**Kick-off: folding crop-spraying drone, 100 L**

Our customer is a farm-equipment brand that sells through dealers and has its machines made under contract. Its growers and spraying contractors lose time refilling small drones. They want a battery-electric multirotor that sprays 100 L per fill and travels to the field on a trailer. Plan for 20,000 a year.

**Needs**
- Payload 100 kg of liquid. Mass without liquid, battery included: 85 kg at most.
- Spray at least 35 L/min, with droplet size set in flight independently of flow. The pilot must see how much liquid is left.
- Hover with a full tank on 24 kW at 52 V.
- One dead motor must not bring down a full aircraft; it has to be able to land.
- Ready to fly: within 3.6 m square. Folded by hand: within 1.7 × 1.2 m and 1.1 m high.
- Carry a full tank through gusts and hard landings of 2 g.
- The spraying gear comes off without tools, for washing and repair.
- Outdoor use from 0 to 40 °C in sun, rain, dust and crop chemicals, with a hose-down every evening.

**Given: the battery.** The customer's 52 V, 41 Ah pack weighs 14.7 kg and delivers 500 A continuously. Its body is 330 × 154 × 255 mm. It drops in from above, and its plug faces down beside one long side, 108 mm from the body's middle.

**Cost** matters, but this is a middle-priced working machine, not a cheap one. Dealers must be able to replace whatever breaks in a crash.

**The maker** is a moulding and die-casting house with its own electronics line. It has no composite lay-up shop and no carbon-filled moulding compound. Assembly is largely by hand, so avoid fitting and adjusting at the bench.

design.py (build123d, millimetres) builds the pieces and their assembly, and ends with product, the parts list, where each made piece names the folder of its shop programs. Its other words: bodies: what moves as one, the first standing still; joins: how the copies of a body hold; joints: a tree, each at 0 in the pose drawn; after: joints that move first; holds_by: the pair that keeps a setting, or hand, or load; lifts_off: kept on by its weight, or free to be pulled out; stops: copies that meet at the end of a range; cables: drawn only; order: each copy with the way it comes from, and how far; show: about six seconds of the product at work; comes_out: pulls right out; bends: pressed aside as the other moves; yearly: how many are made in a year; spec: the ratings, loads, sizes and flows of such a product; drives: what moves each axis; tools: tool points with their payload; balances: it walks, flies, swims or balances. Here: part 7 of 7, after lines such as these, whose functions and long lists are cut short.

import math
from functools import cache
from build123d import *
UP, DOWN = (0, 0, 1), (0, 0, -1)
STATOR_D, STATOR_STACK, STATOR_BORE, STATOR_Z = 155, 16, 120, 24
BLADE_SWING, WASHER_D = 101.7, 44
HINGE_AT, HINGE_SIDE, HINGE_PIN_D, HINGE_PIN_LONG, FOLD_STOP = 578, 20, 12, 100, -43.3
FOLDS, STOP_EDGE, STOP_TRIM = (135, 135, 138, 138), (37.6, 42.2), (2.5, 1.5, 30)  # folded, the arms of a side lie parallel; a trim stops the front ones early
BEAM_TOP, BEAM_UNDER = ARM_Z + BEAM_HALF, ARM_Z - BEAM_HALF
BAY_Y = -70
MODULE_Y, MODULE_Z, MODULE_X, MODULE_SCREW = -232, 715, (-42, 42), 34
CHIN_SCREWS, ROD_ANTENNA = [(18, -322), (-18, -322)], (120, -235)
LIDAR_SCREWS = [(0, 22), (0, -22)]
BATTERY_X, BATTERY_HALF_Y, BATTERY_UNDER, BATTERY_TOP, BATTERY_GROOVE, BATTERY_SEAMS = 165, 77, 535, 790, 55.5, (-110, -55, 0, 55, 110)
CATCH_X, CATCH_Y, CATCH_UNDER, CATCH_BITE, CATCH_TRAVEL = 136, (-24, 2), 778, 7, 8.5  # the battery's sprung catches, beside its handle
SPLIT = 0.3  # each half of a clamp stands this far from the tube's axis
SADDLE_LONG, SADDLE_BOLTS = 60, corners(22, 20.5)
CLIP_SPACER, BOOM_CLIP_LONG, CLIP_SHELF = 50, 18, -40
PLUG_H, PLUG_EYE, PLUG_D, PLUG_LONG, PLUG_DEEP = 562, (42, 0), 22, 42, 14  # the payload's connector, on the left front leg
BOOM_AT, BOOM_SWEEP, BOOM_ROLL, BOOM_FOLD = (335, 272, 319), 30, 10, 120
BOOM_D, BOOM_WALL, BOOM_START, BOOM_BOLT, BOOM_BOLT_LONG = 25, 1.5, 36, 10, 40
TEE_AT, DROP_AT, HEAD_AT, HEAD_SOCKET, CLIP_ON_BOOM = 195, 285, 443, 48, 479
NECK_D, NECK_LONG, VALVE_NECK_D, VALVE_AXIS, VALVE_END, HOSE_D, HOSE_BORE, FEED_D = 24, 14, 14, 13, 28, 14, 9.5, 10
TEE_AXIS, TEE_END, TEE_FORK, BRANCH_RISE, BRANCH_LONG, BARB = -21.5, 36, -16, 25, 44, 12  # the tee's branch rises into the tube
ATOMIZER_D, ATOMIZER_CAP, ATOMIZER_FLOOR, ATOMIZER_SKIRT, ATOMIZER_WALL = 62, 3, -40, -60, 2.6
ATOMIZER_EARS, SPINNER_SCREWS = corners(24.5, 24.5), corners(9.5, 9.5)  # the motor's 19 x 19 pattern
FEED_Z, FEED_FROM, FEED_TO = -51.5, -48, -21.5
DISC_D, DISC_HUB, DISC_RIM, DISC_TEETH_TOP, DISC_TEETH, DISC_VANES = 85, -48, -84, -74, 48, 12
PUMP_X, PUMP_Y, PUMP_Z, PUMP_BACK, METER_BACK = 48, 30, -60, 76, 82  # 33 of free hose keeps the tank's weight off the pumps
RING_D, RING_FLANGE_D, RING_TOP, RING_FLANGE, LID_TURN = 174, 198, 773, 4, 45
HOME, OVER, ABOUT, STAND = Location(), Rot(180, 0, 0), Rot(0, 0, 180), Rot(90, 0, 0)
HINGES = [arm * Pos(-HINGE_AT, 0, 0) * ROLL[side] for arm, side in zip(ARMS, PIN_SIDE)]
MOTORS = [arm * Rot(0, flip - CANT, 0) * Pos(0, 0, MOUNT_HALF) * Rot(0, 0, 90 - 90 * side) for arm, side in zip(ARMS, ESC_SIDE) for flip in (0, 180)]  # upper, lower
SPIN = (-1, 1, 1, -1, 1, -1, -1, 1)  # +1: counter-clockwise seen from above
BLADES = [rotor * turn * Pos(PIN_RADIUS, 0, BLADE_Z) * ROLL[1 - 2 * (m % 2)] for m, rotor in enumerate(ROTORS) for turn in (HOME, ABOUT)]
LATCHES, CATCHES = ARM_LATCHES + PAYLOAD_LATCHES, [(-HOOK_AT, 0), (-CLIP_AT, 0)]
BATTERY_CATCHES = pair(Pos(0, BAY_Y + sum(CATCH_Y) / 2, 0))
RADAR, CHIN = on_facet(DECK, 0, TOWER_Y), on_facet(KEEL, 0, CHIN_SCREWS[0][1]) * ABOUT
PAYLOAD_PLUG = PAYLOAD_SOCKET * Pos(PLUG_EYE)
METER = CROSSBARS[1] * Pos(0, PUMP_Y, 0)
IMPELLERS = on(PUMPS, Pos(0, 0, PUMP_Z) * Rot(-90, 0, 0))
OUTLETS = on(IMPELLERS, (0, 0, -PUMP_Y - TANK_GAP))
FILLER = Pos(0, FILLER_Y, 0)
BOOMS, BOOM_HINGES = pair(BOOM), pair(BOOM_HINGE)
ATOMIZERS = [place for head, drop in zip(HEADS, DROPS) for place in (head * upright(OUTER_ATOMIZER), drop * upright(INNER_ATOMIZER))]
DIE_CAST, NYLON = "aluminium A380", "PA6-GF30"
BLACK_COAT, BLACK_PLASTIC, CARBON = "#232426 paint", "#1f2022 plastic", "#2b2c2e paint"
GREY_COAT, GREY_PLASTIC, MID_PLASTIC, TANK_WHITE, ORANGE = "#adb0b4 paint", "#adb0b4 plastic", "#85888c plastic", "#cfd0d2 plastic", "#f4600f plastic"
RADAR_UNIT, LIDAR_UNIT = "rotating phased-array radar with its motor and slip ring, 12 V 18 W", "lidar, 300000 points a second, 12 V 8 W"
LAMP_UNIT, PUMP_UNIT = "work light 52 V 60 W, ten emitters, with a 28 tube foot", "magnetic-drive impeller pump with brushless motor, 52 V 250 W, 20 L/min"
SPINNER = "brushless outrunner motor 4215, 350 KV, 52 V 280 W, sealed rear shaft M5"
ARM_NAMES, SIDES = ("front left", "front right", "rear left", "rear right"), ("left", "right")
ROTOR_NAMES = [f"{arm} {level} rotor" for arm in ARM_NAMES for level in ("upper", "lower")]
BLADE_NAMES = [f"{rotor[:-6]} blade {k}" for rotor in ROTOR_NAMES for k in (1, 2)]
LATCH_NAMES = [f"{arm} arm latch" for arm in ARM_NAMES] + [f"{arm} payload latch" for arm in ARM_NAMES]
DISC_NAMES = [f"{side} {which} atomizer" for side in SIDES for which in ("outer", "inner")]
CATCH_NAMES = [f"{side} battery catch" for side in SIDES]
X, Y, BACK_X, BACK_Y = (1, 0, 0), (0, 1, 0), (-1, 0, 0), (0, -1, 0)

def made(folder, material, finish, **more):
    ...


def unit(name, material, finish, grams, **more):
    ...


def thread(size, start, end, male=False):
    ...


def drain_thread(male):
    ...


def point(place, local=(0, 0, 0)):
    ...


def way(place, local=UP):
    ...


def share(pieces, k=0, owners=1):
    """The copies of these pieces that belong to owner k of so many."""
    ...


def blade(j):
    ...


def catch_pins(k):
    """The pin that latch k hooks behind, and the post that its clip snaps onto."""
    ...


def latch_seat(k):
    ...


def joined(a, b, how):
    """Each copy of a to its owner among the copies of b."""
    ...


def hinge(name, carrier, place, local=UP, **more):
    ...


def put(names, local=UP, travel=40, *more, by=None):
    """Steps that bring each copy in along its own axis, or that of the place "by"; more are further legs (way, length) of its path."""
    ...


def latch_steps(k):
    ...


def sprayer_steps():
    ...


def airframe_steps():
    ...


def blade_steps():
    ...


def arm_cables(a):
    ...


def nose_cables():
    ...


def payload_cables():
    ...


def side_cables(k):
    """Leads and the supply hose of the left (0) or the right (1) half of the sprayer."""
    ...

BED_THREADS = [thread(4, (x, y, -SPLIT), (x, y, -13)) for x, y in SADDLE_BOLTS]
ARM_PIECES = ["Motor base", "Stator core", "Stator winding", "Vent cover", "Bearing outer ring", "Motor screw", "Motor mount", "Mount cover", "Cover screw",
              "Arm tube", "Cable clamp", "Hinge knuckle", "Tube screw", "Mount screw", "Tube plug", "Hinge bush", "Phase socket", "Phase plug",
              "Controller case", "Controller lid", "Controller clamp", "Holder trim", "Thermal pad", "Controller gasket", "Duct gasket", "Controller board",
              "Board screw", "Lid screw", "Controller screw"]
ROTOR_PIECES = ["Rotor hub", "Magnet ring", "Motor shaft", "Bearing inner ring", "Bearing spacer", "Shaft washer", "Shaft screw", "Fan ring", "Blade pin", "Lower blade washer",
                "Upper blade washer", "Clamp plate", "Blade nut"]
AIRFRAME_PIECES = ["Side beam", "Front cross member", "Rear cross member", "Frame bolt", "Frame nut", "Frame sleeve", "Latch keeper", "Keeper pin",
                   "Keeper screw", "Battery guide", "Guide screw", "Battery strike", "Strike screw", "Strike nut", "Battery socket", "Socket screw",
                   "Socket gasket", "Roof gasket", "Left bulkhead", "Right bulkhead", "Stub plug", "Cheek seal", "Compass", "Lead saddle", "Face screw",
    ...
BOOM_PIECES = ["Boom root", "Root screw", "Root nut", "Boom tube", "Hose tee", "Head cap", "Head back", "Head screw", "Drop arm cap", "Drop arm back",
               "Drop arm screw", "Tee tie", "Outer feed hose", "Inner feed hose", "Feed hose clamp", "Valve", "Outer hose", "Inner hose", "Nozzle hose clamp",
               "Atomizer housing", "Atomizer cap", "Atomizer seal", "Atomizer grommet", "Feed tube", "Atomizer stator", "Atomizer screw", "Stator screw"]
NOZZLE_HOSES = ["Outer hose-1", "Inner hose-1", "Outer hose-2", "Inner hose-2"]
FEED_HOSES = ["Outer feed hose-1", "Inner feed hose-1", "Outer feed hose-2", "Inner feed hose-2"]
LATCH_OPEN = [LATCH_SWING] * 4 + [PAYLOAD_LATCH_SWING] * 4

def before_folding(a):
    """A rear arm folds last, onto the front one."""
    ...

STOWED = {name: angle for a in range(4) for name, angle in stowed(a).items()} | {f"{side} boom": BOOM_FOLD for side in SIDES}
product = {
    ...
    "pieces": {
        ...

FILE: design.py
        "Lidar": unit(LIDAR_UNIT, "aluminium", "#6d7073 paint", 240, threads=[thread(3, (x, y, 0), (x, y, 8)) for x, y in LIDAR_SCREWS]),
        "Lidar dome": unit(LIDAR_UNIT, "PC", "#16386e plastic", 25),
        "Chin sensor": unit("low-light pilot camera with downward radar, 12 V 7 W", "PC-ABS", MID_PLASTIC, 170,
                            threads=[thread(3, (x, 0, 0), (x, 0, 8)) for x, y in CHIN_SCREWS]),
        "Sensor screw": {"bought": "ISO4762 M3x8", "finish": "stainless steel"},
        "Vision camera": unit("fisheye camera module 12 x 20, 5 V 1 W", "aluminium", BLACK_PLASTIC, 8),
        "Compass": unit("potted compass module, 5 V 10 mA", "ABS", BLACK_PLASTIC, 4),
        "RTK antenna": unit("RTK helix antenna 41 x 30", "ASA", MID_PLASTIC, 35),
        "Rod antenna": unit("rod antenna 2.4 and 5.8 GHz, 66 long", "ABS", MID_PLASTIC, 12),
        "Busbar": made("busbar", "copper", "tin"),
        "Busbar screw": {"bought": "TAPPING 3.5x13", "finish": "stainless steel"},
        "Cable lug": unit("tube lug 25 mm2 for M5", "copper", "tin", 9),
        "Angled lug": unit("tube lug 25 mm2 for M5, bent 30 degrees", "copper", "tin", 9),
        "Hub lug": unit("tube lug 6 mm2 for M5, bent 30 degrees", "copper", "tin", 3),
        "Payload grommet": unit("rubber grommet for a 12 mm hole, 12 x 8, 2.6 mm panel", "rubber EPDM", "black rubber", 1),
        "Payload power socket": unit("sealed cable socket, 2 poles, 80 V 60 A, on a 32 tube clip", NYLON, BLACK_PLASTIC, 28),
        "Payload plug": unit("sealed push-pull cable plug, 2 poles, 80 V 60 A", NYLON, BLACK_PLASTIC, 24),
        "Payload signal socket": unit("sealed panel socket, 4 poles, for CAN", NYLON, BLACK_PLASTIC, 3),
        "Lug screw": {"bought": "ISO4762 M5x8", "finish": "stainless steel"},
        "Strap screw": {"bought": "ISO4762 M5x10", "finish": "stainless steel"},
        "Hub board": made("hub_board", "FR4", "green"),
        "Hub screw": {"bought": "TAPPING 2.9x9.5", "finish": "stainless steel"},
        "Flight controller": unit("flight controller with IMU, barometer, vision processor, Ethernet switch, four CAN ports, two redundant supply inputs and its own 40 fan, 12 V 25 W", "aluminium", "aluminium", 260),
        "Radio module": unit("radio and RTK receiver module, 12 V 10 W", "aluminium", "aluminium", 160),
        "Module screw": {"bought": "TAPPING 3.5x13", "finish": "stainless steel"},
        "Data module": unit("mobile data module in its cover, 12 V 4 W", "ASA", MID_PLASTIC, 130),
        "Data module screw": {"bought": "ISO4762 M4x10", "finish": "stainless steel"},
        "Front leg": made("front_leg", "aluminium 6061-T6", BLACK_COAT),
        "Rear leg": made("rear_leg", "aluminium 6061-T6", BLACK_COAT),
        "Skid": made("skid", "aluminium 6061-T6", BLACK_COAT),
        "Foot cap": made("foot_cap", NYLON, BLACK_PLASTIC),
        "Foot back": made("foot_back", NYLON, BLACK_PLASTIC),
        "Foot screw": {"bought": "TAPPING 3.5x13", "finish": "stainless steel"},
        "Left rail": made("left_rail", DIE_CAST, BLACK_COAT),
        "Right rail": made("right_rail", DIE_CAST, BLACK_COAT),
        "Rail pin": unit("cone-pointed locating pin 8 m6 x 30", "stainless steel 303", "stainless steel", 10),
        "Rail pad": unit("self-adhesive pad 12 x 25 x 3, 60 Shore A", "rubber EPDM", "black rubber", 1),
        "Lead clip": unit("cable clip 8 on a 32 tube", NYLON, BLACK_PLASTIC, 2),
        "Leg cap": made("leg_cap", DIE_CAST, BLACK_COAT),
        "Leg cap screw": {"bought": "ISO4762 M5x16", "finish": "stainless steel"},
        "Front crossbar": made("front_crossbar", "aluminium 6061-T6", BLACK_COAT),
        "Rear crossbar": made("rear_crossbar", "aluminium 6061-T6", BLACK_COAT),
        "Front tee A": made("front_tee_a", DIE_CAST, BLACK_COAT),
        "Front tee B": made("front_tee_b", DIE_CAST, BLACK_COAT),
        "Rear tee A": made("rear_tee_a", DIE_CAST, BLACK_COAT),
        "Rear tee B": made("rear_tee_b", DIE_CAST, BLACK_COAT),
        "Tee screw": {"bought": "ISO4762 M5x20", "finish": "stainless steel"},
        "Tee nut": {"bought": "ISO7040 M5"},
        "Clip spacer": unit("hexagon standoff M5 x 50, female-female, 8 across flats", "aluminium", BLACK_COAT, 6,
                            threads=[thread(5, (0, 0, 0), (0, 0, 14)), thread(5, (0, 0, CLIP_SPACER), (0, 0, CLIP_SPACER - 14))]),
        "Boom clip screw": {"bought": "ISO4762 M5x25", "finish": "stainless steel"},
        "Boom clip": made("boom_clip", "acetal (POM)", BLACK_PLASTIC, flexible=True),
        "Saddle": made("saddle", DIE_CAST, BLACK_COAT),
        "Saddle screw": {"bought": "ISO4762 M4x16", "finish": "stainless steel"},
        "Load cell": unit("beam load cell 150 kg with a 28 tube foot", "aluminium", BLACK_COAT, 105, threads=BED_THREADS),
        "Tank seat": made("tank_seat", "HDPE", TANK_WHITE),
        "Seat insert": {"bought": "INSERT M6x12"},
        "Load cell screw": {"bought": "ISO4762 M6x20", "finish": "stainless steel"},
        "Lamp": unit(LAMP_UNIT, "aluminium", BLACK_COAT, 260, threads=BED_THREADS + [thread(4, (s * MODULE_SCREW, 16, -78), (s * MODULE_SCREW, 10, -78))
                for s in (1, -1)]),
        "Lamp lenses": unit(LAMP_UNIT, "PC", "#e8c79a plastic", 2),
        "Spray controller": unit("spray controller 52 V 1750 W: six brushless drivers, four valve outputs, lamp output, load cell and flow inputs",
                                 "aluminium", BLACK_COAT, 280),
        "Rear radar": unit("rear phased-array radar, 12 V 6 W", "PC-ABS", BLACK_PLASTIC, 140),
        "Unit screw": {"bought": "ISO4762 M4x8", "finish": "stainless steel"},
        "Pump housing": unit(PUMP_UNIT, "PP-GF30", BLACK_PLASTIC, 620, threads=[*(thread(4, (x, y - PUMP_Y, -SPLIT), (x, y - PUMP_Y, -13)) for x, y in SADDLE_BOLTS),
                                                                                thread(4, (0, PUMP_BACK, PUMP_Z), (0, PUMP_BACK - 12, PUMP_Z))]),
        "Pump impeller": unit(PUMP_UNIT, "PPS-GF40", BLACK_PLASTIC, 70),
        "Flow meter": unit("two-channel electromagnetic flow meter, 2 x 20 L/min, 12 V 2 W", "PP-GF30", BLACK_PLASTIC, 210,
                           threads=[thread(4, (s * MODULE_SCREW, METER_BACK, PUMP_Z - 16), (s * MODULE_SCREW, PUMP_BACK, PUMP_Z - 16)) for s in (1, -1)]),
        "Meter screw": {"bought": "ISO4762 M4x12", "finish": "stainless steel"},
        "Tank outlet": made("tank_outlet", "HDPE", TANK_WHITE),
        "Drain nipple": unit("spin-weld tank nipple G1/2, male", "HDPE", TANK_WHITE, 5, threads=[drain_thread(True)]),
        "Drain seal": unit("flat seal 12 x 21.3 x 2 for a G1/2 cap", "rubber FKM", "black rubber", 1),
        "Drain cap": unit("ribbed screw cap G1/2, female", "PP", BLACK_PLASTIC, 6, threads=[drain_thread(False)]),
        "Suction hose": unit("FKM hose 18 x 24 x 60", "rubber FKM", "black rubber", 21),
        "Pressure hose": unit("FKM hose 18 x 24 x 30", "rubber FKM", "black rubber", 10),
        "Pump hose clamp": unit("stepless ear clamp 24 x 7", "stainless steel 304", "stainless steel", 3),
        "Tank": made("tank", "HDPE", TANK_WHITE),
        "Neck ring": made("neck_ring", "HDPE", TANK_WHITE),
        "Strainer": unit("filler strainer basket 164 x 122", "PP", GREY_PLASTIC, 75),
        "Lid": made("lid", "PP", MID_PLASTIC),
        "Port cap": made("port_cap", "TPE", ORANGE),
        "Lid gasket": unit("closed-cell EPDM foam gasket 169 x 181 x 7", "foam", "black rubber", 4),
        "Lid vent": unit("two-way duckbill breather valve for a hole of 12: opens at 5 mbar inward and 100 mbar outward", "rubber EPDM", "#6d7073 plastic", 2),
        "Bayonet pin": unit("grooved pin 4 x 16, ISO 8740", "stainless steel 303", "stainless steel", 2),
        "Left boom bracket": made("left_boom_bracket", DIE_CAST, BLACK_COAT),
        "Right boom bracket": made("right_boom_bracket", DIE_CAST, BLACK_COAT),
        "Boom stop pin": unit("hardened dowel pin 8 m6 x 40, stainless, ISO 8734", "stainless steel 420", "stainless steel", 15),
        "Boom bolt": unit("shoulder screw 10 x 40, M8, ISO 7379, stainless", "stainless steel 304", "stainless steel", 37,
                          threads=[thread(8, (0, 0, -BOOM_BOLT_LONG), (0, 0, -BOOM_BOLT_LONG - 13), male=True)]),
        "Boom nut": {"bought": "ISO7040 M8"},
        "Friction washer": unit("friction washer 10.3 x 24 x 2.3", "TPU", "black rubber", 1),
        "Boom root": made("boom_root", DIE_CAST, BLACK_COAT),
        "Root screw": {"bought": "ISO4762 M4x20", "finish": "stainless steel"},
        "Root nut": {"bought": "ISO10511 M4"},
        "Boom tube": unit("carbon fibre tube 25 x 22 x 455, cut and drilled", "carbon fibre", CARBON, 77),
        "Hose tee": unit("Y hose connector, three barbs of 10, with a saddle for a 25 tube", "PP", BLACK_PLASTIC, 6),
        "Tee tie": unit("cable tie 3.6 x 140, UV-stabilised nylon, 180 N", "PA6", BLACK_PLASTIC, 0.7, flexible=True),
        "Outer feed hose": unit("FKM hose 9.5 x 14 x 330", "rubber FKM", "black rubber", 49, tube=HOSE_D),
        "Inner feed hose": unit("FKM hose 9.5 x 14 x 62", "rubber FKM", "black rubber", 9, tube=HOSE_D),
        "Feed hose clamp": unit("stepless ear clamp 14 x 7", "stainless steel 304", "stainless steel", 2),
        "Head cap": made("head_cap", NYLON, BLACK_PLASTIC),
        "Head back": made("head_back", NYLON, BLACK_PLASTIC),
        "Head screw": {"bought": "TAPPING 3.5x13", "finish": "stainless steel"},
        "Drop arm cap": made("drop_cap", NYLON, BLACK_PLASTIC),
        "Drop arm back": made("drop_back", NYLON, BLACK_PLASTIC),
        "Drop arm screw": {"bought": "TAPPING 3.5x13", "finish": "stainless steel"},
        "Valve": unit("solenoid valve 2/2 normally closed, 12 V 4 W, 10 barbs, with bleed screw", "PP-GF30", BLACK_PLASTIC, 55),
        "Outer hose": unit("silicone hose 9.5 x 14 x 88", "silicone", TANK_WHITE, 8, tube=HOSE_D),
        "Inner hose": unit("silicone hose 9.5 x 14 x 102", "silicone", TANK_WHITE, 10, tube=HOSE_D),
        "Nozzle hose clamp": unit("stepless ear clamp 14 x 7", "stainless steel 304", "stainless steel", 2),
        "Atomizer housing": made("atomizer_housing", NYLON, BLACK_PLASTIC),
        "Atomizer cap": made("atomizer_cap", NYLON, BLACK_PLASTIC),
        "Atomizer seal": {"bought": "ORING 56x1.5"},
        "Atomizer grommet": unit("sealing grommet for a 14 mm hole, three leads of 2.6, 2.5 mm panel", "rubber EPDM", "black rubber", 1),
        "Feed tube": made("feed_tube", "stainless steel 316", "stainless steel"),
        "Atomizer stator": unit(SPINNER, "aluminium", "copper", 115, threads=[thread(3, (x, y, ATOMIZER_FLOOR), (x, y, ATOMIZER_FLOOR + 6))
                for x, y in SPINNER_SCREWS]),
        "Atomizer rotor": unit(SPINNER, "steel", "blackened steel", 70, threads=[thread(5, (0, 0, DISC_HUB), (0, 0, DISC_HUB - 12), male=True)]),
        "Atomizer disc": made("atomizer_disc", NYLON, BLACK_PLASTIC),
        "Disc cover": made("disc_cover", NYLON, BLACK_PLASTIC),
        "Atomizer screw": {"bought": "TAPPING 2.9x13", "finish": "stainless steel"},
        "Stator screw": {"bought": "ISO4762 M3x6", "finish": "stainless steel"},
        "Disc nut": {"bought": "ISO7040 M5"},
    },
    "bodies": {
        "sprayer": ["Tank-1"],
        "airframe": share(AIRFRAME_PIECES),
        "battery": ["Battery-1"],
        **{name: [f"Battery catch-{s + 1}"] for s, name in enumerate(CATCH_NAMES)},
        "payload plug": ["Payload plug-1"],
        "radar": ["Radar rotor-1"],
        "lid": share(["Lid", "Port cap", "Lid gasket", "Lid vent", "Bayonet pin"]),
        **{f"{name} arm": share(ARM_PIECES, a, 4) + [f"Latch pivot-{a + 1}"] for a, name in enumerate(ARM_NAMES)},
        **{name: share(ROTOR_PIECES, m, 8) for m, name in enumerate(ROTOR_NAMES)},
        **{name: [blade(j), f"Blade bush-{j + 1}"] for j, name in enumerate(BLADE_NAMES)},
        **{name: share(["Latch lever", "Safety clip", "Clip screw"], k, 8) + [f"Latch magnet-{k + 1}"] * (k < 4) for k, name in enumerate(LATCH_NAMES)},
        **{f"{side} boom": share(BOOM_PIECES, s, 2) for s, side in enumerate(SIDES)},
        **{name: share(["Atomizer rotor", "Atomizer disc", "Disc cover", "Disc nut"], k, 4) for k, name in enumerate(DISC_NAMES)},
        **{f"{side} pump": share("Pump impeller", s, 2) for s, side in enumerate(SIDES)},
    },
    "joins": [
        *joined("Stator core", "Motor base", "glue"), *joined("Bearing outer ring", "Motor base", "press"), *joined("Magnet ring", "Rotor hub", "glue"),
        *joined("Motor shaft", "Rotor hub", "press"), *joined("Blade pin", "Rotor hub", "press"),
        *([blade(j), f"Blade bush-{j + 1}", "overmould"] for j in range(len(BLADES))),
        *joined("Motor mount", "Arm tube", "glue"), *joined("Hinge knuckle", "Arm tube", "glue"), *joined("Hinge bush", "Hinge knuckle", "press"),
        *joined("Cable clamp", "Arm tube", "press"), *joined("Controller clamp", "Arm tube", "clamp"), *joined("Tube plug", "Arm tube", "press"),
        *joined("Phase socket", "Controller case", "glue"), *joined("Phase plug", "Phase socket", "press"),
        *joined("Fork pin", "Hinge fork", "press"), *joined("Lock sensor", "Hinge fork", "glue"), *joined("Latch magnet", share("Latch lever", 0, 2), "glue"),
        *joined("Duct gasket", "Arm tube", "glue"), *joined("Hinge buffer", "Hinge fork", "glue"),
        *joined("Holder trim", "Controller clamp", "glue"), *joined("Stop trim", share("Hinge fork", 0, 2), "glue"),
        *joined("Hinge fork", share(["Front stub", "Rear stub"]), "glue"), *joined("Stub collar", share(["Front stub", "Rear stub"]), "glue"),
        *joined("Stub antenna", "Rear stub", "clamp"),
        *joined("Latch pivot", [latch_seat(k) for k in range(8)], "press"), *joined("Arm catch pin", "Hinge fork", "press"),
        *joined("Keeper pin", "Latch keeper", "press"),
        ["Tower cap-1", "Radome-1", "glue"], ["Lamp lenses-1", "Lamp-1", "glue"], *joined("Vision camera", "Tower cap", "glue"),
        *joined("RTK antenna", "Nose deck", "glue"), *joined("Rod antenna", "Nose shell", "glue"),
        ["Payload signal socket-1", "Avionics tray-1", "glue"], ["Payload grommet-1", "Avionics tray-1", "snap"], ["Compass-1", "Tower cap-1", "glue"],
        ["Payload power socket-1", "Front leg-1", "clamp"], ["Roof gasket-1", "Nose shell-1", "glue"], *joined("Stub plug", "Front stub", "press"),
        *joined(["Left bulkhead-1", "Right bulkhead-1"], "Side beam", "glue"), *joined("Cheek seal", "Side beam", "glue"),
        *joined("Rail pin", ["Left rail-1", "Right rail-1"], "press"), *joined("Rail pad", ["Left rail-1", "Right rail-1"], "glue"),
        *joined("Boom stop pin", ["Left boom bracket-1", "Right boom bracket-1"], "press"),
        *joined("Foot cap", "Skid", "clamp"), *joined("Foot cap", ["Front leg-1", "Rear leg-1", "Front leg-2", "Rear leg-2"], "clamp"),
        *joined("Leg cap", share(["Front leg", "Rear leg", "Rear leg"]), "clamp"), ["Lead clip-1", "Front leg-1", "clamp"],
        *joined("Front tee A", "Front leg", "clamp"), *joined("Front tee A", "Front crossbar", "clamp"), *joined("Rear tee A", "Rear leg", "clamp"),
        *joined("Rear tee A", "Rear crossbar", "clamp"),
        *joined("Saddle", [f"{bar} crossbar-1" for bar in ("Front", "Front", "Rear", "Rear", "Front", "Rear", "Rear")], "clamp"),
        *joined("Tank seat", "Tank", "weld"), *joined("Tank outlet", "Tank", "weld"), ["Neck ring-1", "Tank-1", "weld"],
        *joined("Seat insert", "Tank seat", "press"), ["Drain nipple-1", "Tank-1", "weld"], ["Drain seal-1", "Drain cap-1", "press"],
        *joined("Suction hose", "Tank outlet", "press"), *joined("Suction hose", "Pump housing", "press"), *joined("Pressure hose", "Pump housing", "press"),
        *joined("Pressure hose", "Flow meter", "press"),
        *joined("Pump hose clamp", share(["Suction hose", "Pressure hose"]), "crimp"), *joined("Nozzle hose clamp", NOZZLE_HOSES, "crimp"),
        ["Port cap-1", "Lid-1", "snap"], *joined("Lid vent", "Lid", "press"), *joined("Bayonet pin", "Lid", "press"), ["Lid gasket-1", "Lid-1", "press"],
        ["Strainer-1", "Tank-1", "rests"],
        *joined("Boom root", "Boom tube", "clamp"), *joined("Head cap", "Boom tube", "clamp"),
        *joined("Drop arm cap", "Boom tube", "clamp"),
        *(join for piece in ("Atomizer cap", "Valve") for join in joined(piece, ["Head cap-1", "Drop arm cap-1", "Head cap-2", "Drop arm cap-2"], "clamp")),
        *(join for piece in ("Feed tube", "Valve") for join in joined(NOZZLE_HOSES, piece, "press")),
        *(join for piece in ("Hose tee", "Valve") for join in joined(FEED_HOSES, piece, "press")), *joined("Feed hose clamp", FEED_HOSES, "crimp"),
        *joined("Tee tie", "Boom tube", "tie"), *joined("Tee tie", "Hose tee", "tie"),
        *joined("Atomizer grommet", "Atomizer cap", "snap"), *joined("Feed tube", "Atomizer housing", "glue"), *joined("Disc cover", "Atomizer disc", "weld"),
    ],
    "joints": [
        {"name": "lift off", "type": "slide", "on": "sprayer", "moves": "airframe", "at": [0, BAY_Y, BEAM_UNDER], "axis": list(UP), "range": [0, 260],
         "comes_out": True,
         "after": {"payload plug": PLUG_DEEP + 4, **dict(zip(LATCH_NAMES[4:], LATCH_OPEN[4:]))}, "lifts_off": True},
        {"name": "battery", "type": "slide", "on": "airframe", "moves": "battery", "at": [0, BAY_Y, BATTERY_TOP], "axis": list(UP), "range": [0, 300],
         "comes_out": True, "after": dict.fromkeys(CATCH_NAMES, CATCH_TRAVEL), "holds_by": ["Battery catch-1", "Battery strike-1"]},
        *({"name": name, "type": "slide", "on": "battery", "moves": name, "at": point(place, (CATCH_X, 0, CATCH_UNDER)), "axis": way(place, BACK_X),
           "range": [0, CATCH_TRAVEL], "holds_by": ["Battery-1", f"Battery catch-{s + 1}"]} for s, (name, place) in enumerate(zip(CATCH_NAMES, BATTERY_CATCHES))),
        {"name": "payload plug", "type": "slide", "on": "sprayer", "moves": "payload plug", "at": point(PAYLOAD_PLUG), "axis": way(PAYLOAD_PLUG),
         "range": [0, PLUG_DEEP + 4], "comes_out": True, "holds_by": ["Payload plug-1", "Payload power socket-1"]},
        hinge("radar", "airframe", RADAR),
        hinge("lid", "sprayer", FILLER * Pos(0, 0, RING_TOP), range=[0, LID_TURN], holds_by=["Lid gasket-1", "Neck ring-1"]),  # at the end of its turn it lifts off
        *(hinge(f"{name} arm", "airframe", HINGES[a] * Pos(0, HINGE_SIDE, 0), range=[0, FOLDS[a]], after=before_folding(a),
                holds_by=[f"Latch lever-{a + 1}", catch_pins(a)[0]]) for a, name in enumerate(ARM_NAMES)),
        *(hinge(name, f"{ARM_NAMES[m // 2]} arm", MOTORS[m] * Pos(0, 0, STATOR_Z), (0, 0, SPIN[m] * (1 - 2 * (m % 2)))) for m, name in enumerate(ROTOR_NAMES)),
        *(hinge(name, ROTOR_NAMES[j // 2], BLADES[j], range=[-BLADE_SWING, BLADE_SWING], holds_by=[f"Upper blade washer-{j + 1}", blade(j)])
          for j, name in enumerate(BLADE_NAMES)),
        *(hinge(name, f"{ARM_NAMES[k]} arm" if k < 4 else "sprayer", LATCHES[k], range=[0, LATCH_OPEN[k]], holds_by=[f"Safety clip-{k + 1}", catch_pins(k)[1]])
          for k, name in enumerate(LATCH_NAMES)),
        *(hinge(f"{side} boom", "sprayer", BOOM_HINGES[s], (0, 0, 2 * s - 1), range=[0, BOOM_FOLD],
                holds_by=[f"Friction washer-{2 * s + 1}", f"Boom root-{2 * s + 1}"]) for s, side in enumerate(SIDES)),
        *(hinge(name, f"{SIDES[k // 2]} boom", ATOMIZERS[k] * Pos(0, 0, ATOMIZER_FLOOR)) for k, name in enumerate(DISC_NAMES)),
        *(hinge(f"{side} pump", "sprayer", IMPELLERS[s] * Pos(0, 0, 25)) for s, side in enumerate(SIDES)),
    ],

    "stops": [
        *({"joint": f"{name} arm", "at": at, "between": [f"Hinge knuckle-{a + 1}", f"{stop}-{a + 1}"]} for a, name in enumerate(ARM_NAMES)
          for at, stop in ((0, "Hinge fork"), (FOLDS[a], "Stop trim" if a < 2 else "Hinge fork"))),
        *({"joint": name, "at": at, "between": [blade(j), f"Clamp plate-{j // 2 + 1}"]} for j, name in enumerate(BLADE_NAMES)
          for at in (-BLADE_SWING, BLADE_SWING)),
        *({"joint": name, "at": at, "between": [f"Latch lever-{k + 1}", other]} for k, name in enumerate(LATCH_NAMES)
          for at, other in ((0, catch_pins(k)[0]), (LATCH_OPEN[k], latch_seat(k)))),
        *({"joint": f"{side} boom", "at": at, "between": between} for s, side in enumerate(SIDES)
          for at, between in ((0, [f"Boom root-{2 * s + 1}", f"Boom stop pin-{s + 1}"]), (BOOM_FOLD, [f"Head cap-{s + 1}", f"Boom clip-{s + 1}"]))),
        *({"joint": "lid", "at": at, "between": ["Bayonet pin-1", "Neck ring-1"]} for at in (0, LID_TURN)),
        {"joint": "battery", "at": 0, "between": ["Battery-1", "Battery guide-1"]},
        *({"joint": name, "at": at, "between": [f"Battery catch-{s + 1}", "Battery-1"]} for s, name in enumerate(CATCH_NAMES) for at in (0, CATCH_TRAVEL)),
        {"joint": "lift off", "at": 0, "between": ["Side beam-1", "Rail pad-1"]},
    ],
    "bends": [[f"Boom clip-{s + 1}", f"Head {half}-{s + 1}"] for s in (0, 1) for half in ("cap", "back")] + [[f"Holder trim-{a + 1}", f"Motor mount-{(a + 2) % 4 + 1}"] for a in range(4)],
    "drives": [
        *({"joint": name, "by": [f"Stator core-{m + 1}", f"Magnet ring-{m + 1}"], "rated": 20, "peak": 33, "speed": 18720}
          for m, name in enumerate(ROTOR_NAMES)),  # 0.16 N m/A at 125 and 210 A; 3120 rpm
        *({"joint": name, "by": [f"Atomizer stator-{k + 1}", f"Atomizer rotor-{k + 1}"], "rated": 0.28, "peak": 0.55, "speed": 108000}
          for k, name in enumerate(DISC_NAMES)),  # 0.027 N m/A; at 10 L/min each disc keeps 8700 rpm
        *({"joint": f"{side} pump", "by": [f"Pump housing-{s + 1}", f"Pump impeller-{s + 1}"], "rated": 0.25, "peak": 0.5, "speed": 54000}
          for s, side in enumerate(SIDES)),
        {"joint": "radar", "by": ["Radar base-1", "Radar rotor-1"], "rated": 0.03, "peak": 0.08, "speed": 5400},
    ],
    # Supply: the battery's 52 V (500 A lasting, 1200 A for seconds; switched and guarded by its own electronics) comes through the socket's
    #   straps of 120 mm2 to two busbars.
    #   Each arm: 2 x 25 mm2, 116 A in hover and 300 A for seconds, to its controller board, and two CAN buses from the hub board. These carry
    #   nothing but the flight controller and the motors, and either alone commands all eight.
    #   Three 10 mm2 leads run from there through a plug to each motor, 105 A in hover; a shunt in each phase limits them to 210 A.
    #   Hub board: 2 x 6 mm2, 35 A. One converter gives 12 V, 7 A through a fuse each to radio, radar, lidar, chin sensor and data module, which share a
    #   third CAN bus with the battery. The flight controller has a converter and a fuse of its own, and takes the first as a reserve at a second input.
    #   An amplifier across the first converter's shunt tells the flight controller that converter's load.
    #   Ethernet joins lidar, chin sensor and radio to the flight controller, which also feeds and reads its fan, the cameras, the compass and
    #   the four arms' lock sensors; it doesn't arm with a latch open. All antennas hang on the radio module.
    #   Payload: 52 V, fused at 40 A, through the plug on the left front leg, and the flight controller's fourth, isolated CAN port
    #   through a socket in the tray, to the spray controller.
    #   That drives both pumps, four atomizers, four valves and the lamp, and feeds and reads four load cells, the flow meter and the rear radar.
    #   There is no stop button: a disarm command or the battery's switch stops all drives.
    "cables": [*(line for a in range(4) for line in arm_cables(a)), *nose_cables(), *payload_cables(), *(line for s in (0, 1) for line in side_cables(s))],
    "tools": [{"on": "Tank-1", "at": [0, 124, 423], "payload_kg": 100}],
    "balances": True,
    "order": [*sprayer_steps(), *airframe_steps(), *put("@airframe", UP, 300, by=HOME), *(step for k in range(4, 8) for step in latch_steps(k)),
              *put("Payload plug-1", UP, PLUG_DEEP + 4, (X, 40)), *blade_steps(),
              {"put": share(["Battery", "Battery catch"]), "from": list(UP), "travel": 460}],
    "show": [
        {"move": STOWED, "seconds": 0.8},
        *({"move": {f"{ARM_NAMES[a]} arm": FOLDS[a] * folded for a in arms}, "seconds": 0.8} for arms, folded in (((0, 1), 1), ((2, 3), 1), ((2, 3), 0), ((0, 1), 0))),
        {"move": dict.fromkeys(STOWED, 0), "seconds": 0.8},
        {"move": {name: 1440 for name in (*ROTOR_NAMES, *DISC_NAMES, "left pump", "right pump", "radar")}, "seconds": 3, "steady": True},
    ],
    "spec": {"grams": 77000, "volts": 52, "watts": 24000, "size": [None, None, 975],
             "loads": [{"on": "Tank-1", "newtons": 1000}, *({"on": f"Motor mount-{a + 1}", "newtons": 800, "way": list(UP)} for a in (0, 2))],  # full tank; a pair's peak thrust
             "flows": [*({"of": "water", "bar": 2, "in": point(OUTLETS[k], (0, 0, 2)), "out": point(METER, (s * 80, 68, PUMP_Z - 40)),
                          "bore": 8} for k, s in enumerate((1, -1))),
                       *({"of": "water", "bar": 2, "in": point(BOOMS[0], (TEE_AT - TEE_END + 2, 0, TEE_AXIS)), "out": point(atomizer, (FEED_TO - 2, 0, FEED_Z)),
                          "bore": 6} for atomizer in ATOMIZERS[:2])]},
}
